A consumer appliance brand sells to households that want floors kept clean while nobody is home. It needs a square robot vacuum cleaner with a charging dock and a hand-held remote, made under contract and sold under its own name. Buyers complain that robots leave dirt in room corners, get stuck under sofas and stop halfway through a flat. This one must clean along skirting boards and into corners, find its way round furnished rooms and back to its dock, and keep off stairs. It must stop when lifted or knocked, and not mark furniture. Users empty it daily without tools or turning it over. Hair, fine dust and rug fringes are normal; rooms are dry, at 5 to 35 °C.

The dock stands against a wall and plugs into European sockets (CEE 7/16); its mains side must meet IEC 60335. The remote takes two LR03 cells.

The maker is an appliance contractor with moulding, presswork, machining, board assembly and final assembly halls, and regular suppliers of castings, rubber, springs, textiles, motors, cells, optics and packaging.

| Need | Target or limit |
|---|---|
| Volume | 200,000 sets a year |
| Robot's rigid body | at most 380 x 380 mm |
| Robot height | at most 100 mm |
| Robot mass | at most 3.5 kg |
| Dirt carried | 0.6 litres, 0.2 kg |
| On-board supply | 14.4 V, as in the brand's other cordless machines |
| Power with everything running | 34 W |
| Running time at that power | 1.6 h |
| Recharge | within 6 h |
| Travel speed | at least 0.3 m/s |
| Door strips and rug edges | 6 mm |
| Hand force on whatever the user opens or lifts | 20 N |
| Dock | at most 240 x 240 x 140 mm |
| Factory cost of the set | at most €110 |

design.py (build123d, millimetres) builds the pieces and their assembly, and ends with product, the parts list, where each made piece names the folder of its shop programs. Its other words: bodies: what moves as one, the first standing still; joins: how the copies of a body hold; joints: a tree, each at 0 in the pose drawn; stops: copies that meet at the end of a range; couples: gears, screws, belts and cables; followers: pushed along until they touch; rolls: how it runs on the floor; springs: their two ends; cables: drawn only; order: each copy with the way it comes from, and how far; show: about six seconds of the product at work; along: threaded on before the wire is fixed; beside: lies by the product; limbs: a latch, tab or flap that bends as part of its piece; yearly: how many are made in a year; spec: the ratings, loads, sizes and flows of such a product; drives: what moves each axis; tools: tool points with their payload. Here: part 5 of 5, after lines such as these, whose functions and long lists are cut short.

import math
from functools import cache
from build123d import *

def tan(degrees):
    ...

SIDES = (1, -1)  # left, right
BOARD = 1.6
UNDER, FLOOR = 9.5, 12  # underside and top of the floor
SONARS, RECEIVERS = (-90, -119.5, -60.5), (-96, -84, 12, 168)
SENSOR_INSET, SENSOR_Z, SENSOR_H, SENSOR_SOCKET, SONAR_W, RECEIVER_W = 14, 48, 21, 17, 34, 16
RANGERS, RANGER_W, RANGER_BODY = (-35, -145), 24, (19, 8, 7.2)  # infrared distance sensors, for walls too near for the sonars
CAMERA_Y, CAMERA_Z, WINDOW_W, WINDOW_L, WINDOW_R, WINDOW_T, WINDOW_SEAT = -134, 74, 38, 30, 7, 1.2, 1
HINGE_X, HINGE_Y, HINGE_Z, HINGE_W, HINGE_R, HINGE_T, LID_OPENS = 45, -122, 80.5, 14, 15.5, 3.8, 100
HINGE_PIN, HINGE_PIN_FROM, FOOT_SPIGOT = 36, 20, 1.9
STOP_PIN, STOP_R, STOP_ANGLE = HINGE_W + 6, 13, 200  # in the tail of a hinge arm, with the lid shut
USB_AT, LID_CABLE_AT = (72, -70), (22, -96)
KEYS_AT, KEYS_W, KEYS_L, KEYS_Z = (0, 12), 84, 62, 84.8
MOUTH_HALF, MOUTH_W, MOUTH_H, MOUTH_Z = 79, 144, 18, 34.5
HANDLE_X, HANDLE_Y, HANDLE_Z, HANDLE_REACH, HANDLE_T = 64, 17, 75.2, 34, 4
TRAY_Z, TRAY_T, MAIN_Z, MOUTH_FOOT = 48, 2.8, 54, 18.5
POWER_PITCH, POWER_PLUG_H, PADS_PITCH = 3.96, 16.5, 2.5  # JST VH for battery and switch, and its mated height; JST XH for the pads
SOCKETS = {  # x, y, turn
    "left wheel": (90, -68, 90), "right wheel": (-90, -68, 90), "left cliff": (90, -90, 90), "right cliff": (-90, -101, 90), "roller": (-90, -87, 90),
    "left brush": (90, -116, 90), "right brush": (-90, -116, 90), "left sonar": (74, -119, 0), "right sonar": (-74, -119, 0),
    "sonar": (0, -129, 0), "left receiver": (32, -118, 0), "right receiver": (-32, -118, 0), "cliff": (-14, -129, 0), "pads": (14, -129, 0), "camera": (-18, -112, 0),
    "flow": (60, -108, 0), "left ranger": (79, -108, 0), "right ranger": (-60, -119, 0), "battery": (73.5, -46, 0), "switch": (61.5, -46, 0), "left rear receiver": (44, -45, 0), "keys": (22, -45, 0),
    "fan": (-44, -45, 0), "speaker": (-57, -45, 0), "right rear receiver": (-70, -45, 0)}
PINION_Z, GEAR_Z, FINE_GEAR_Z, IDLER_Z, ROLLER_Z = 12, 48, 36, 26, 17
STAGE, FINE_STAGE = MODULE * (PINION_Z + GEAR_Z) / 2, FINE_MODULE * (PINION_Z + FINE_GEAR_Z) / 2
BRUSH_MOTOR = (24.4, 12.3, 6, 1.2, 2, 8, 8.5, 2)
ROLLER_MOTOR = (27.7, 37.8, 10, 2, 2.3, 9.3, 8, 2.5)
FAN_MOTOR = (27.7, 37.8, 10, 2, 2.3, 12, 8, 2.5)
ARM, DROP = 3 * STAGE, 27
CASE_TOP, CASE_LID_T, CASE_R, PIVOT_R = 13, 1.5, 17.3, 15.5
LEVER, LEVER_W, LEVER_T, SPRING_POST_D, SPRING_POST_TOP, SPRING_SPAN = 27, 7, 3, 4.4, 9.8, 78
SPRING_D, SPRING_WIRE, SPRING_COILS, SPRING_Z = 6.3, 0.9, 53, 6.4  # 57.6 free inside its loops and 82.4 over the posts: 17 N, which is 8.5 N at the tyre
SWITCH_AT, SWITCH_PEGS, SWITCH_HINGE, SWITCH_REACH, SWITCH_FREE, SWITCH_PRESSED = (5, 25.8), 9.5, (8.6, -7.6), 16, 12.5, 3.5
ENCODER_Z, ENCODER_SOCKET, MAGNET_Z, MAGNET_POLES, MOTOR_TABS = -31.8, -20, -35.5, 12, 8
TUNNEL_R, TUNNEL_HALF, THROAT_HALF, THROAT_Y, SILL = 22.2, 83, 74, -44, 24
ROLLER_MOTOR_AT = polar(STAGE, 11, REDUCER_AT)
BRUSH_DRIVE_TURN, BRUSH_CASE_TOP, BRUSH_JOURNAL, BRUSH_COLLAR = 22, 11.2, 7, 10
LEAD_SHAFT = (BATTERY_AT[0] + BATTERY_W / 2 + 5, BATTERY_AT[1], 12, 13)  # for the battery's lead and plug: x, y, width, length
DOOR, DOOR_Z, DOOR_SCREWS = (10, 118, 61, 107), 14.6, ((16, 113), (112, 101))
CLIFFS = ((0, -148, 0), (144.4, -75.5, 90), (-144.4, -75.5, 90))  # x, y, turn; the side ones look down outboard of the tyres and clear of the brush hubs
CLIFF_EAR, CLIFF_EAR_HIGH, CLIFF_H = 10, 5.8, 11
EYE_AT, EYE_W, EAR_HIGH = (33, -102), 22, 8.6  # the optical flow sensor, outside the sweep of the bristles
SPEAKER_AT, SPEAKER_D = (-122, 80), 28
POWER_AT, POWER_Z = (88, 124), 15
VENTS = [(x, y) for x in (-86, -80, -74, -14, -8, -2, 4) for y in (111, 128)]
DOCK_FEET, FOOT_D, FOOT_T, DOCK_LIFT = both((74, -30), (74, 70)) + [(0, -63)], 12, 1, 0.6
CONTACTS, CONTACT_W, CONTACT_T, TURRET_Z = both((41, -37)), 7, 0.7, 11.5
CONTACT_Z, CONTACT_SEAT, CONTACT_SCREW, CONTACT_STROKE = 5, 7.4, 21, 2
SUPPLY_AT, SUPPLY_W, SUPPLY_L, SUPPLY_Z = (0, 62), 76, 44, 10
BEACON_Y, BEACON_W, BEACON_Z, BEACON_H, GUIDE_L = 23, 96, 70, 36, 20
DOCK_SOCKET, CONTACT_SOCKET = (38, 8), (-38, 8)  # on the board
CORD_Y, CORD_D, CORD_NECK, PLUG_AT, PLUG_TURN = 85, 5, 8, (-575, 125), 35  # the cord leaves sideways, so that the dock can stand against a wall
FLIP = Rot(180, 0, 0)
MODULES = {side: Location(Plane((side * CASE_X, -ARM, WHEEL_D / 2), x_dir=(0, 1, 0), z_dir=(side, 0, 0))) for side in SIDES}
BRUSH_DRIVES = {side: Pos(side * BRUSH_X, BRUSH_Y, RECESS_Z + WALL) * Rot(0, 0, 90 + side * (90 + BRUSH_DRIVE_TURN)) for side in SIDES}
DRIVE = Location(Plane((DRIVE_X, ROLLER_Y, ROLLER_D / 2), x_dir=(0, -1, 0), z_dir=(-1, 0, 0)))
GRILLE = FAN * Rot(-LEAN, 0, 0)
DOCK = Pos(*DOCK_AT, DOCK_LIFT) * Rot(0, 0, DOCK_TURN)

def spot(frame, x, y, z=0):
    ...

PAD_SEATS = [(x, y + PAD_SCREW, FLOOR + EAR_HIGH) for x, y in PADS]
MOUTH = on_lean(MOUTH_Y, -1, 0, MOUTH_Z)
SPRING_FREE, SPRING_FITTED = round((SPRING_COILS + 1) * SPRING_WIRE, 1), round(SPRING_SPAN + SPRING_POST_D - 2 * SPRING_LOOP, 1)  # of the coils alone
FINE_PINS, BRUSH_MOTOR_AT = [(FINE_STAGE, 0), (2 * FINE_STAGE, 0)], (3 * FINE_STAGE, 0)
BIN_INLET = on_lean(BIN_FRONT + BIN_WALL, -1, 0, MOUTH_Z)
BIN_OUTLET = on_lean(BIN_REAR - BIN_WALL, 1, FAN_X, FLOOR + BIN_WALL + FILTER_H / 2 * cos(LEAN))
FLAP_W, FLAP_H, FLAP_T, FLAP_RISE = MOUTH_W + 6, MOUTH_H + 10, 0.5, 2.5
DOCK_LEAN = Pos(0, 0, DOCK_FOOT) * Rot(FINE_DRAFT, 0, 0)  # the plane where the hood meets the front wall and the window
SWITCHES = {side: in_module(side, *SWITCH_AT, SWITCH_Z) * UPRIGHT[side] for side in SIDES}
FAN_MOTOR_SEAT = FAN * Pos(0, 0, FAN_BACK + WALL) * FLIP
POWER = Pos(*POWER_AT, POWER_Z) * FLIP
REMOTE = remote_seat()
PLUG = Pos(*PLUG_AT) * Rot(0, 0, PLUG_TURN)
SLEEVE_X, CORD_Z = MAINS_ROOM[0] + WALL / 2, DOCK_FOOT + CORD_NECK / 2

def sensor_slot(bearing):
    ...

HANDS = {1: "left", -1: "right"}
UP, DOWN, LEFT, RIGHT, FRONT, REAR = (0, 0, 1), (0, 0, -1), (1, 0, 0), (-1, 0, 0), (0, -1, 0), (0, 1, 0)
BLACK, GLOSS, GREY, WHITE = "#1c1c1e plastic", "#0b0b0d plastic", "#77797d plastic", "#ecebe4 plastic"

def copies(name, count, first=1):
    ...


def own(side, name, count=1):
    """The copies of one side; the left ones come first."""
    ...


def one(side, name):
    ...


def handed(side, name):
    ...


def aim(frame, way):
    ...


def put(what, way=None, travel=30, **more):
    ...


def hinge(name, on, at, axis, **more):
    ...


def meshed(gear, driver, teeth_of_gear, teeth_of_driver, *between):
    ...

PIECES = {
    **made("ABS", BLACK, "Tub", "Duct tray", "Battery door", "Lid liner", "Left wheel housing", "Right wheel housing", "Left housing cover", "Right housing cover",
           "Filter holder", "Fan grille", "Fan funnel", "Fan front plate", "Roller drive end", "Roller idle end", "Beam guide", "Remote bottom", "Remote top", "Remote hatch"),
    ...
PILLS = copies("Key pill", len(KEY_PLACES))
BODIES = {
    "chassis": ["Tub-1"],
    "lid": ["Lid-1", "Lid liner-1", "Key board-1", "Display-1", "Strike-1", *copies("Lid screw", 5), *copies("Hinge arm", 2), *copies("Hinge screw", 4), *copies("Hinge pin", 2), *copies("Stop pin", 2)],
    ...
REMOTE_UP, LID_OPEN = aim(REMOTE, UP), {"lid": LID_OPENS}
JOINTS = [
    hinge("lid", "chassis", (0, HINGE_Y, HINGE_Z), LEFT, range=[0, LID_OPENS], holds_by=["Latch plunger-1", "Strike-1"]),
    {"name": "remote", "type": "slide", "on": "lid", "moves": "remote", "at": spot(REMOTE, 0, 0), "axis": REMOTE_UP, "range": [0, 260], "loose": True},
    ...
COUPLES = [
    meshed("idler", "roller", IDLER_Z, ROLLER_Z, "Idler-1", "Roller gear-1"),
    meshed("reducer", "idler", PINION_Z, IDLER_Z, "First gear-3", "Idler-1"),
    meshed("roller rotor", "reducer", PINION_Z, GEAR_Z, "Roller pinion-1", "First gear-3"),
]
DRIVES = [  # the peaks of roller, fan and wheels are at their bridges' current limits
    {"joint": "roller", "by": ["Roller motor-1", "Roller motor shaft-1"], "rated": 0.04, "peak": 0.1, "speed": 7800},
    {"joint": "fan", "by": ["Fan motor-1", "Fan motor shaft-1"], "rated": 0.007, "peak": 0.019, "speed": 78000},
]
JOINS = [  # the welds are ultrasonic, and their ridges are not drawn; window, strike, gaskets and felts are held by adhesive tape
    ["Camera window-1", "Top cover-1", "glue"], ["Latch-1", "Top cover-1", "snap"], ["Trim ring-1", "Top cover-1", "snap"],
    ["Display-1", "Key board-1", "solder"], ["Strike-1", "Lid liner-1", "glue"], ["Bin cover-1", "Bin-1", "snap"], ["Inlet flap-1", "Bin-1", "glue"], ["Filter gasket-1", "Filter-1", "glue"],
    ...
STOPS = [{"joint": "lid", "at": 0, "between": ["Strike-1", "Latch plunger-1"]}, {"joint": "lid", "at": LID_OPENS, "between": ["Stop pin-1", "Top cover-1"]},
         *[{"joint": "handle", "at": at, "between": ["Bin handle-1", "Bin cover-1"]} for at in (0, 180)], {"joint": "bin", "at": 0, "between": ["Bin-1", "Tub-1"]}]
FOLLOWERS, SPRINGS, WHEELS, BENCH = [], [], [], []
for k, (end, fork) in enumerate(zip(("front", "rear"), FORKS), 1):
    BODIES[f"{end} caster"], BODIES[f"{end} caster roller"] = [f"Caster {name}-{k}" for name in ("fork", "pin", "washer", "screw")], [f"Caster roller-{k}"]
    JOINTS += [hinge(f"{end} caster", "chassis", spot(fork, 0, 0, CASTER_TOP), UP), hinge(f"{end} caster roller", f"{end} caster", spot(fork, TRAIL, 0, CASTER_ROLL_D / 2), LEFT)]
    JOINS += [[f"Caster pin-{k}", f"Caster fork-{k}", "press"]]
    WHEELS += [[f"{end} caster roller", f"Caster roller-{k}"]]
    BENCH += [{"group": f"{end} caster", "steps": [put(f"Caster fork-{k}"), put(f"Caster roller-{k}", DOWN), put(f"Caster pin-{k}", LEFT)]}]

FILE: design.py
for side, hand in HANDS.items():
    it, module, drive, out, inward = (lambda name: one(side, name)), MODULES[side], BRUSH_DRIVES[side], (side, 0, 0), (-side, 0, 0)
    case, housing, cover, felt = handed(side, "swing case"), handed(side, "wheel housing"), handed(side, "housing cover"), f"Felt washer-{3 + (side < 0)}"
    (lever_washer, anchor_washer), (lever_screw, anchor_screw) = own(side, "Post washer", 2), own(side, "Post screw", 2)
    BODIES.update({
        f"{hand} arm": [case, *map(it, ("Swing case lid", "Wheel motor", "Encoder board", "Axle bush")), *own(side, "Case screw", 3), *own(side, "Wheel motor screw", 2), *own(side, "Gear pin", 2), lever_washer, lever_screw],
        f"{hand} wheel": [*map(it, ("Tyre", "Wheel", "Axle", "Axle gear"))],
        f"{hand} second gear": [it("Second gear")], f"{hand} first gear": [it("First gear")],
        f"{hand} rotor": [*map(it, ("Wheel motor shaft", "Wheel pinion", "Encoder magnet"))],
        f"{hand} drop lever": [it("Drop lever")],
        f"{hand} brush": [*map(it, ("Brush shaft", "Brush hub", "Hub screw")), felt, *own(side, "Tuft", 3)],
        f"{hand} second brush gear": [it("Second brush gear")], f"{hand} first brush gear": [it("First brush gear")],
        f"{hand} brush rotor": [it("Brush motor shaft"), it("Brush pinion")]})
    JOINTS += [hinge(f"{hand} arm", "chassis", spot(module, 0, 0), RIGHT, range=[0, DROP], lifted=True)]
    JOINTS += [hinge(f"{hand} {name}", f"{hand} arm", spot(module, n * STAGE, 0), LEFT) for n, name in ((3, "wheel"), (2, "second gear"), (1, "first gear"), (0, "rotor"))]
    JOINTS += [hinge(f"{hand} drop lever", "chassis", spot(SWITCHES[side], *SWITCH_HINGE), LEFT, range=[0, SWITCH_FREE - SWITCH_PRESSED])]
    JOINTS += [hinge(f"{hand} {name}", "chassis", spot(drive, n * FINE_STAGE, 0), (0, 0, -side)) for n, name in enumerate(("brush", "second brush gear", "first brush gear", "brush rotor"))]
    COUPLES += [
        meshed(f"{hand} second gear", f"{hand} wheel", PINION_Z, GEAR_Z, it("Second gear"), it("Axle gear")),
        meshed(f"{hand} first gear", f"{hand} second gear", PINION_Z, GEAR_Z, it("First gear"), it("Second gear")),
        meshed(f"{hand} rotor", f"{hand} first gear", PINION_Z, GEAR_Z, it("Wheel pinion"), it("First gear")),
        meshed(f"{hand} second brush gear", f"{hand} brush", PINION_Z, FINE_GEAR_Z, it("Second brush gear"), it("Brush shaft")),
        meshed(f"{hand} first brush gear", f"{hand} second brush gear", PINION_Z, FINE_GEAR_Z, it("First brush gear"), it("Second brush gear")),
        meshed(f"{hand} brush rotor", f"{hand} first brush gear", PINION_Z, FINE_GEAR_Z, it("Brush pinion"), it("First brush gear"))]
    DRIVES += [{"joint": f"{hand} wheel", "by": [it("Wheel motor"), it("Wheel motor shaft")], "rated": 0.12, "peak": 0.38, "speed": 560},
               {"joint": f"{hand} brush", "by": [it("Brush motor"), it("Brush motor shaft")], "rated": 0.02, "peak": 0.09, "speed": 1050}]
    JOINS += [[it(a), b if b[-1].isdigit() else it(b), how] for a, b, how in (
        ("Axle bush", case, "press"), ("Wheel pinion", "Wheel motor shaft", "press"), ("Encoder magnet", "Wheel motor shaft", "press"), ("Encoder board", "Wheel motor", "solder"),
        ("Axle gear", "Axle", "press"), ("Wheel", "Axle", "press"), ("Tyre", "Wheel", "overmould"), ("Drop switch", housing, "snap"), ("Brush pinion", "Brush motor shaft", "press"),
        ("Hinge pin", "Hinge arm", "press"), ("Stop pin", "Hinge arm", "press"), ("Handle pin", "Bin cover-1", "press"), ("Brush hub", felt, "glue"))]
    JOINS += [[pin, case, "press"] for pin in own(side, "Gear pin", 2)] + [[it("Brush hub"), tuft, "overmould"] for tuft in own(side, "Tuft", 3)]
    JOINS += [[pin, it("Brush gear case"), "press"] for pin in own(side, "Brush gear pin", 2)]
    STOPS += [{"joint": f"{hand} arm", "at": at, "between": [case, cover]} for at in (0, DROP)]
    FOLLOWERS += [{"joint": f"{hand} drop lever", "between": [it("Drop lever"), case], "toward": 1}]
    SPRINGS += [{"copy": it("Suspension spring"), "from": [f"{hand} arm", spot(module, (SPRING_SPAN - SPRING_FITTED) / 2, side * LEVER, SPRING_Z)], "to": ["chassis", spot(module, (SPRING_SPAN + SPRING_FITTED) / 2, side * LEVER, SPRING_Z)]}]
    WHEELS += [[f"{hand} wheel", it("Tyre")]]
    BENCH += [
        {"group": f"{hand} wheel", "steps": [put(it("Wheel")), put(it("Tyre"), in_place="poured")]},
        {"group": f"{hand} arm", "steps": [
            put(case), put(it("Axle bush"), out), put([it("Wheel motor"), it("Wheel motor shaft")], inward, 50), put(own(side, "Wheel motor screw", 2), out), put(it("Wheel pinion"), out), put(own(side, "Gear pin", 2), out),
            *[put(it(name), out) for name in ("First gear", "Second gear", "Axle", "Axle gear", "Swing case lid")], put(own(side, "Case screw", 3), out), put(f"@{hand} wheel", inward)]},
        {"group": f"{hand} wheel module", "steps": [
            put(housing), put([it("Drop switch"), it("Drop lever")], out), put(f"@{hand} arm", out, 60), put(cover, out), put(own(side, "Housing screw", 2), out), put(it("Suspension spring"), out),
            put([lever_washer, anchor_washer], out), put([lever_screw, anchor_screw], out), put(it("Encoder board"), inward), put(it("Encoder magnet"), inward)]},
        {"group": f"{hand} brush motor", "steps": [put(it("Brush case lid")), put([it("Brush motor"), it("Brush motor shaft")], UP), put(own(side, "Brush motor screw", 2), DOWN), put(it("Brush pinion"), DOWN)]},
        {"group": f"{hand} brush drive", "steps": [put(it("Brush gear case")), put(own(side, "Brush gear pin", 2), UP), *[put(it(name), UP) for name in ("Brush shaft", "Second brush gear", "First brush gear")], put(f"@{hand} brush motor", UP)]},
        {"group": f"{hand} brush", "steps": [put(own(side, "Tuft", 3)), put(it("Brush hub"), in_place="poured"), put(felt, UP)]}]

DOCK_FRONT, REMOTE_DOWN, GRILLE_FRONT = aim(DOCK, FRONT), aim(REMOTE, DOWN), aim(GRILLE, DOWN)
BENCH += [
    {"group": "roller drive", "steps": [
        put("Roller gear case-1"), put(["Roller motor-1", "Roller motor shaft-1"], LEFT, 50), put(copies("Roller motor screw", 2), RIGHT), put(["Reducer pin-1", "Idler pin-1", "Roller bush-1"], RIGHT),
        *[put(name, RIGHT) for name in ("Roller gear-1", "Idler-1", "First gear-3", "Roller pinion-1", "Roller case lid-1", copies("Roller case screw", 2))]]},
    {"group": "roller", "steps": [
        put("Roller core-1"), put("Roller drive end-1", RIGHT), put(copies("Roller blade", 2) + copies("Bristle strip", 2), LEFT, 170), put("Roller idle end-1", LEFT),
        put("Roller pin-1", LEFT), put("Felt washer-1", RIGHT), put("Felt washer-2", LEFT), put("Roller cap-1", LEFT)]},
    {"group": "roller frame", "steps": [put("Roller frame-1"), put("Wiper-1", DOWN)]},
    {"group": "impeller", "steps": [put("Impeller-1"), put("Impeller shroud-1", FRONT)]},
    {"group": "fan", "steps": [
        put("Fan back plate-1"), put(["Fan motor-1", "Fan motor shaft-1"], REAR, 50), put(copies("Fan motor screw", 2), FRONT), put("@impeller", FRONT), put("Fan front plate-1", FRONT), put(copies("Fan case screw", 4), REAR),
        put("Motor sleeve-1", REAR, 40), put("Inlet boot-1", FRONT), put("Fan funnel-1", FRONT), put("Fan grille-1", GRILLE_FRONT), put("Fan gasket-1", GRILLE_FRONT)]},
    *[{"group": f"sonar {k}", "steps": [put(f"Sonar board-{k}"), *[put(f"{name}-{k}", aim(sensor_slot(bearing), UP)) for name in ("Transducer", "Sonar horn")]]} for k, bearing in enumerate(SONARS, 1)],
    {"group": "duct tray", "steps": [put("Duct tray-1"), put("Duct gasket-1", aim(MOUTH, UP))]},
    {"group": "bin cover", "steps": [put("Bin cover-1"), put("Bin handle-1", UP), put("Handle pin-1", LEFT), put("Handle pin-2", RIGHT)]},
    {"group": "filter", "steps": [put("Filter-1"), put("Filter gasket-1", aim(BIN_OUTLET, DOWN))]},
    {"group": "filter holder", "steps": [put("Filter holder-1"), put("Sponge-1", aim(BIN_OUTLET, DOWN))]},
    {"group": "bin", "steps": [put("Bin-1"), put("Inlet flap-1", aim(BIN_INLET, REAR), 60), put("@filter", aim(BIN_OUTLET, REAR), 70), put("@filter holder", UP, 70), put("@bin cover", UP)]},
    {"group": "key board", "steps": [put("Key board-1"), put("Display-1", DOWN)]},
    {"group": "lid", "steps": [put("Lid liner-1"), put("@key board", UP), put("Lid-1", UP), put(copies("Lid screw", 5), DOWN), put("Strike-1", DOWN), put(copies("Hinge arm", 2), DOWN), put(copies("Hinge screw", 4), DOWN)]},
    {"group": "camera", "steps": [put("Camera holder-1"), put("Camera-1", DOWN), put(copies("Camera screw", 2), DOWN)]},
    {"group": "top", "steps": [
        put("Top cover-1"), put(["Latch-1", "Latch plunger-1"], UP), put("Camera window-1", UP), put("@bin", UP, 80),
        put("@lid", turn={"at": (0, HINGE_Y, HINGE_Z), "axis": LEFT, "angle": 90}, path=[(0, 15.5, 0), (0, 0, 40)]),
        put("Hinge pin-1", path=[(-HINGE_PIN - 1, 0, 0), (0, 0, -40)]), put("Hinge pin-2", path=[(HINGE_PIN + 1, 0, 0), (0, 0, -40)]),
        put("Stop pin-1", path=[(-STOP_PIN - 5, 0, 0), (0, 0, -40)]), put("Stop pin-2", path=[(STOP_PIN + 5, 0, 0), (0, 0, -40)]), put("@camera", DOWN), put(copies("Holder screw", 2), DOWN)]},
    {"group": "dock board", "steps": [put("Dock board-1"), put("Beam guide-1", DOCK_FRONT)]},
    {"group": "dock hood", "steps": [put("Dock hood-1"), put("Dock window-1", aim(DOCK * DOCK_LEAN, FRONT))]},
    {"group": "dock", "steps": [
        put("Dock base-1"), put(copies("Dock contact", 2), UP), put(copies("Contact screw", 2), UP), put("Dock apron-1", UP, 100), put(copies("Apron screw", 2), UP), put("Mains supply-1", UP, 100), put(copies("Supply screw", 4), UP),
        put("Cord sleeve-1", UP), put("Supply cover-1", UP, 100), put(copies("Supply cover screw", 2), UP), put("@dock board", UP),  # the leads are plugged in while the dock is still open
        put("@dock hood", UP, 110), put(copies("Hood screw", 2), DOWN, 110), put(copies("Dock foot", len(DOCK_FEET)), DOWN)]},
    {"group": "remote board", "steps": [put("Remote board-1"), put(copies("Cell spring", 2) + copies("Cell plate", 2) + ["Sender diode-1"], REMOTE_DOWN)]},
    {"group": "keymat", "steps": [put(PILLS), put("Keymat-1", in_place="poured")]},
    {"group": "remote", "steps": [
        put("Remote bottom-1"), *[put(name, REMOTE_UP) for name in ("@remote board", "@keymat", "Remote top-1")], *[put(name, REMOTE_DOWN) for name in (copies("Remote screw", 2), copies("Cell", 2), "Remote hatch-1", "Hatch screw-1")]]},
]
ORDER = BENCH + [
    put("Tub-1"), put("@front caster", DOWN, 40), put("@rear caster", DOWN, 40), put(copies("Caster washer", 2), UP), put(copies("Caster screw", 2), UP),
    put(copies("Charging pad", 2), UP, 50), put(copies("Pad screw", 2), UP, 50), put("Speaker-1", UP, 50), put(["Power switch-1", "Power rocker-1"], DOWN),
    put("@roller drive", path=[(-8.5, 0, 0), (0, 0, 60)]), put(copies("Roller drive screw", 2), UP, 50),
    put("@left brush drive", UP, 60), put("@right brush drive", UP, 60), put(copies("Brush drive screw", 6), UP),
    put(copies("Cliff sensor", 3) + ["Flow sensor-1"], UP, 50), put(copies("Cliff screw", 3) + ["Sensor screw-1"], UP, 50),
    put("@left wheel module", UP, 70), put("@right wheel module", UP, 70), put(copies("Module screw", 4), UP, 60), put("@fan", UP, 60),
    put("Rub strip-1", UP), put("Sensor band-1", UP, 50), *[put(f"@sonar {k}", UP) for k in (1, 2, 3)], put(copies("Receiver board", 4) + copies("Range sensor", 2), UP),
    put("@duct tray", UP, 70), put(copies("Tray screw", 4), UP), put("Main board-1", UP), put(copies("Board screw", 3), UP),
    put("Edge line-1", UP), put("@top", UP, 80), put(copies("Cover screw", 8), UP, 50), put("Trim ring-1", UP),
    put("Battery-1", DOWN, 90), put("Battery door-1", turn={"at": (0, DOOR[2] + 0.2, UNDER), "axis": RIGHT, "angle": 50}, path=[(0, 0, -30)]), put(copies("Door screw", 2), DOWN),
    put("@roller", path=[(5.6, 0, 0), (0, 0, -50)]), put("@roller frame", DOWN), put("@left brush", DOWN), put("@right brush", DOWN), put(copies("Hub screw", 2), DOWN),
    put("@dock", UP, 130), put("Mains plug-1", UP), put("@remote", REMOTE_UP),  # the plug comes moulded on the cord; dock and remote are only set down
]


RED, DARK = "#b5271d plastic", "black rubber"
POWER_LEVEL, PACK_SOCKET_Z = MAIN_Z + BOARD + POWER_PLUG_H + 4.8, FLOOR + 14  # where the heavy leads pass over their plugs, and where they leave the battery


def lead(d, finish, *corners, ends_on=None, after=1, bend=3.8):
    """A cable through corners, bent round each at so many diameters; from the last few corners on it lies on the body that it ends on."""
    corners = [Vector(corner) for corner in corners]
    ways = [(b - a).normalized() for a, b in zip(corners, corners[1:])]
    points = [(0, corners[0], ways[0])]
    for k, (corner, a, b) in enumerate(zip(corners[1:], ways, ways[1:]), 1):
        reach = bend * d * tan(a.get_angle(b) / 2)
        points += [(k, corner - a * reach, a), (k, corner + b * reach, b)]
    points += [(len(ways), corners[-1], ways[-1])]
    return {"d": d, "finish": finish, "through": [[ends_on if ends_on and k > len(ways) - after else "chassis", [round(v, 2) for v in at], [round(v, 3) for v in way]] for k, at, way in points]}


def pair(d, start, *corners, colours=(RED, DARK), apart=(0.6, 0.6, 0.6), **more):
    """Supply and return side by side; start is one point, or the two terminals.
    The signal cores of the bundle and its keyed plugs are not drawn"""
    shifts = [Vector(apart) * (way * 0.6 * d) for way in SIDES]
    starts = start if isinstance(start, list) else [Vector(start) + shift for shift in shifts]
    routes = [[Vector(corner) + shift for corner in corners] for shift in shifts]
    return [lead(d, colour, first, *route, **more) for colour, first, route in zip(colours, starts, routes)]


def terminals(frame, motor, edge):
    """The edges of a motor's two solder tabs."""
    return [spot(frame, edge, way * MOTOR_TABS, -motor[1] - 2) for way in SIDES]


def plugged(name, level=69):
    """The last two corners of a lead that comes down into a socket of the main board."""
    x, y = SOCKETS[name][:2]
    return (x, y, level), (x, y, MAIN_Z + BOARD)


def from_sensor(bearing, socket=0):
    return [spot(sensor_slot(bearing), 0, SENSOR_SOCKET, -socket - z) for z in (0, 11)]


def forward(side, x, z):
    """Through the cable fork and beside the bin's bay to the rear edge of the main board."""
    return (side * x, 56, z), (side * x, -8, z), (side * (x - 2), -38, 69)


def in_dock(*corners):
    return [spot(DOCK, *corner) for corner in corners]


def power_leads(name, pins, starts, *corners):
    """Two heavy leads, each to its own pin; they rise beside the board and come in over the plugs."""
    (x, y, _), level, leads = SOCKETS[name], POWER_LEVEL, []
    for colour, way, pin, start in zip((RED, DARK), SIDES, pins, starts):
        shift, at = Vector(1, 1, 1) * (way * 0.6), (x + pin * POWER_PITCH, y)
        lane = y + 1.7 * way + (3.4 if name == "switch" else 0) * way
        leads.append(lead(1.6, colour, start, *[Vector(corner) + shift for corner in corners], (92, lane, level - 2), (at[0] + 9, lane, level), (*at, level), (*at, MAIN_Z + BOARD), bend=3))
    return leads


def thermistor_lead(start, *corners, beside=(3, -2, -1)):
    """The battery's third lead, between the middle pins of its plugs; the charger does not start without it."""
    x, y, _ = SOCKETS["battery"]
    lane = y - 3.4
    return lead(1.6, WHITE, start, *[Vector(corner) + beside for corner in corners], (92, lane, POWER_LEVEL - 5), (x + 9, lane, POWER_LEVEL), *plugged("battery", POWER_LEVEL), bend=3)


# Supply rails
#   Mains, 230 V 0.3 A: plug, cord, and under the supply cover the dock supply with its own fuse.
#   19 V 1.5 A: dock supply, dock board, contacts, pads, charger on the main board. The robot docks facing the dock, so its plus pad at +x meets the dock's plus contact at -x.
#   16.8 V 1.1 A: the charger, which ends the charge and watches the thermistor by itself. It feeds the battery's side of the rocker switch.
#   14.4 V, 2.4 A running and 5.5 A with every motor jammed: battery with protection and thermistor, slow 5 A fuse, rocker switch, all drivers. Switching off cuts the drives, on the dock too.
#   5 V 1 A: step-down converter, for the navigation module, amplifier, sonars, range sensors and USB. 3.3 V 0.3 A: regulator, for the controller, gyro and accelerometer, encoders, display and sensors.
#   3 V: the remote's two cells.
# Drivers and inputs, each on the socket of that name
#   Wheel motors: a DRV8870 bridge each, limited to 0.5 A; their encoders and drop switches go to the controller; "left wheel", "right wheel".
#   Roller and fan motors: a DRV8870 each, limited to 1.5 A and 2.2 A; "roller", "fan". A missing bin shows in the fan's current; it has no switch
#   Brush motors, 0.25 A stalled: a low-side MOSFET each; "left brush", "right brush". Red is on pin 1 of both. The drives are alike, so the left motor's leads change tabs and the brushes turn against each other.
#   Sonars, receivers, range, cliff and flow sensors, keys and display go to the controller, the camera to the navigation module, the speaker to the amplifier. There are no brakes.
#   Contact: a knock on the rub strip trips the accelerometer on the main board, whose interrupt line makes the controller brake both wheels. Wheels that slip show against the flow sensor.
KEYS_LOOP = [(LID_CABLE_AT[0], -58, 70), (-4, -58, 70), (-4, -76, 70), (10, -76, 70), (10, -116, 66), (LID_CABLE_AT[0], -116, 66), (*LID_CABLE_AT, 68)]  # 155 from plug to lid, of which the open lid takes 104
BATTERY_WAY = [(*LEAD_SHAFT[:2], 75), (113, 68, 75), *forward(1, 113, 56)]
CABLES = [
    *power_leads("battery", (-1, 1), [(LEAD_SHAFT[0], LEAD_SHAFT[1] + way * POWER_PITCH, PACK_SOCKET_Z) for way in SIDES], *BATTERY_WAY),
    thermistor_lead((*LEAD_SHAFT[:2], PACK_SOCKET_Z), *BATTERY_WAY),
    *power_leads("switch", (0.5, -0.5), [spot(POWER, x, 0, -16.5) for x in (5, 0)], (POWER_AT[0] + 3, POWER_AT[1], 50), (121, 104, 50), (121, 70, 50), *forward(1, 110, 50)),
    *pair(1.4, terminals(FAN_MOTOR_SEAT, FAN_MOTOR, -1), (-82, 149, 50), (-110, 110, 50), *forward(-1, 110, 50)[1:], *plugged("fan")),
    *pair(1, [(SPEAKER_AT[0] + way * 3, SPEAKER_AT[1] - 9, FLOOR + 4.2) for way in SIDES], (SPEAKER_AT[0], SPEAKER_AT[1] - 9, 56), *forward(-1, 113, 56), *plugged("speaker")),
    *pair(1.4, terminals(DRIVE * Pos(*ROLLER_MOTOR_AT), ROLLER_MOTOR, 1), (-43, -110, 42), (-101, -110, 42), (-101, -108, 69), *plugged("roller")),
    *pair(1.2, (*CLIFFS[0][:2], FLOOR + CLIFF_H), (-10, -143, 68), *plugged("cliff", 68)),
    *pair(1.2, *from_sensor(SONARS[0]), *plugged("sonar", 71)),
    *pair(1.2, (*EYE_AT, FLOOR + 14), (*EYE_AT, 41), (101, -110, 41), (101, -110, 69), *plugged("flow")),
    *pair(0.6, (SOCKETS["camera"][0] + 10, CAMERA_Y + 9, CAMERA_Z - 0.5), (-8, -116, 71), (-8, -62, 69), (-18, -62, 69), *plugged("camera", 69), apart=(0.7, 0.7, 0)),  # with slack to lift the top cover
    *pair(0.6, *plugged("keys", 70)[::-1], *KEYS_LOOP, (*LID_CABLE_AT, 84.8), (LID_CABLE_AT[0], -24, 83.6), (LID_CABLE_AT[0], KEYS_AT[1] - KEYS_L / 2 + 2, KEYS_Z - 1.2), ends_on="lid", after=3, apart=(0.7, 0.7, 0)),
    lead(CORD_D, DARK, *in_dock((SLEEVE_X + 4, CORD_Y, CORD_Z), (-124, CORD_Y, CORD_Z)), (-424, 238, 36), spot(PLUG, 84, 0, 6.85), spot(PLUG, 52, 0, 6.85)),
    *pair(1.8, *in_dock((SLEEVE_X + 4, CORD_Y, CORD_Z), (-35, CORD_Y + 4, CORD_Z), (-33, CORD_Y + 4, SUPPLY_Z + 19), (-33, SUPPLY_AT[1], SUPPLY_Z + 19), (-33, SUPPLY_AT[1], SUPPLY_Z + 10)), colours=("#6b4226 plastic", "#2456a6 plastic"), apart=LEFT),
    *pair(1.6, *in_dock((36.5, SUPPLY_AT[1], SUPPLY_Z + 5), (57, SUPPLY_AT[1], SUPPLY_Z + 5), (57, SUPPLY_AT[1], 48), (DOCK_SOCKET[0], SUPPLY_AT[1], 66), *[(DOCK_SOCKET[0], BEACON_Y + y, BEACON_Z + DOCK_SOCKET[1]) for y in (20, BOARD)]), apart=(0.7, 0.7, 0)),
]
for side, hand in HANDS.items():
    pad_x, pad_y, pad_z = PAD_SEATS[side < 0]
    cliff_x, cliff_y, _ = CLIFFS[1 + (side < 0)]
    (wheel_x, wheel_y, _), (pads_x, pads_y, _), colour = SOCKETS[f"{hand} wheel"], SOCKETS["pads"], RED if side > 0 else DARK
    contact_x, dock_pin, pad_pin = -pad_x, CONTACT_SOCKET[0] - side * PADS_PITCH, pads_x + side * PADS_PITCH / 2  # the contact that this pad meets, and the pins of both leads
    CABLES += [
        *pair(1.5, *plugged(f"{hand} wheel")[::-1], (side * 102, -84, 69), *[spot(MODULES[side], ENCODER_SOCKET - x, 0, ENCODER_Z - BOARD - 1.5) for x in (14, 2)], ends_on=f"{hand} arm", apart=(0, 0.7, 0.7)),
        *pair(1, [spot(SWITCHES[side], x, 8, -side * 1.6) for x in (8, -0.8)], (side * 108, -50, 69), (wheel_x, wheel_y + 6, 69), (wheel_x, wheel_y + 6, MAIN_Z + BOARD), apart=REAR),
        *pair(1.2, (cliff_x, cliff_y - 3, FLOOR + CLIFF_H), (cliff_x, cliff_y - 3, 56), (side * 130, -86, 58), (side * 112, -92, 69), *plugged(f"{hand} cliff"), apart=REAR),
        *pair(1.2, terminals(BRUSH_DRIVES[side] * Pos(*BRUSH_MOTOR_AT, BRUSH_CASE_TOP + CASE_LID_T) * FLIP, BRUSH_MOTOR, -side)[::-side], (side * 100, -122, 44), (side * 101, -116, 69), *plugged(f"{hand} brush"), apart=FRONT),
        *pair(1.2, *from_sensor(SONARS[1 + (side > 0)]), *plugged(f"{hand} sonar", 71), apart=LEFT),
        *pair(1.2, *from_sensor(RANGERS[side < 0], 6), (side * 104, -104, 72), *plugged(f"{hand} ranger", 72), apart=REAR),
        *pair(1.2, *from_sensor(RECEIVERS[side > 0]), (side * 29, -132, 71), *plugged(f"{hand} receiver", 71), apart=LEFT),
        *pair(1.2, *from_sensor(RECEIVERS[2 + (side < 0)]), *forward(side, 116, 62), *plugged(f"{hand} rear receiver")),
        lead(1.5, colour, (pad_x, pad_y - 3, pad_z + 1.3), (pad_x, -141, 26), (pads_x + side * 3, -142, 44), (pads_x + side * 2, -142, 68), (pad_pin, pads_y, 68), (pad_pin, pads_y, MAIN_Z + BOARD)),
        lead(1.5, colour, *in_dock(*[(dock_pin, BEACON_Y + y, BEACON_Z + CONTACT_SOCKET[1]) for y in (BOARD, 20)], (contact_x, BEACON_Y + 20, 52), (contact_x, CONTACT_SCREW + 6, 42), (contact_x, CONTACT_SCREW + 6, CONTACT_SEAT + CONTACT_T)))]

product = {
    "name": "Square robot vacuum cleaner with dock and remote control",
    "yearly": 200000,
    "pieces": PIECES,
    "bodies": BODIES,
    "joins": JOINS,
    "joints": JOINTS,
    "stops": STOPS,
    "couples": COUPLES,
    "followers": FOLLOWERS,
    "springs": SPRINGS,
    "limbs": [{"name": "flap", "of": "Inlet flap-1", "box": [[-FLAP_W / 2 - 1, -FLAP_H / 2 - 1, -1], [FLAP_W / 2 + 1, MOUTH_H / 2 - FLAP_RISE + 1, FLAP_T + 1]], "at": [0, MOUTH_H / 2 - FLAP_RISE + 1, FLAP_T / 2], "axis": RIGHT, "range": [0, 50]}],
    "rolls": {"along": FRONT, "wheels": WHEELS},
    "drives": DRIVES,
    "tools": [{"on": "Bin-1", "at": (0, HANDLE_Y, FLOOR + 20), "payload_kg": 0.2}],
    "cables": CABLES,
    "order": ORDER,
    "beside": [*copies("Dock foot", len(DOCK_FEET)), "Mains plug-1"],  # the whole dock stands beside the robot on these feet and is no part of its chassis
    "show": [
        {"move": {"remote": 260}, "seconds": 0.6},
        {"move": {"roll": 250, "left brush": 1080, "right brush": 1080, "roller": 2880, "fan": 7200, "flap": 35}, "seconds": 2.6, "steady": True},
        {"move": {"lid": LID_OPENS, "flap": 0}, "seconds": 1},
        {"move": {"handle": 90}, "seconds": 0.5},
        {"move": {"bin": 100}, "seconds": 1}],
    "spec": {
        "grams": 3000 + 500,  # the robot; dock and remote are an estimate
        "volts": 14.4, "watts": 34, "run_hours": 1.6,
        "loads": [{"joint": "lid", "newtons": 20}, {"joint": "handle", "newtons": 20}, {"joint": "bin", "newtons": 20}],
        "flows": [{"of": "air", "in": [0, THROAT_Y + 8, SILL + 8], "out": [VENTS[0][0], VENTS[0][1], FLOOR + 2], "open": {"flap": 35}, "bore": 3}]},  # the air passes grille and vents by many slots of this width
}
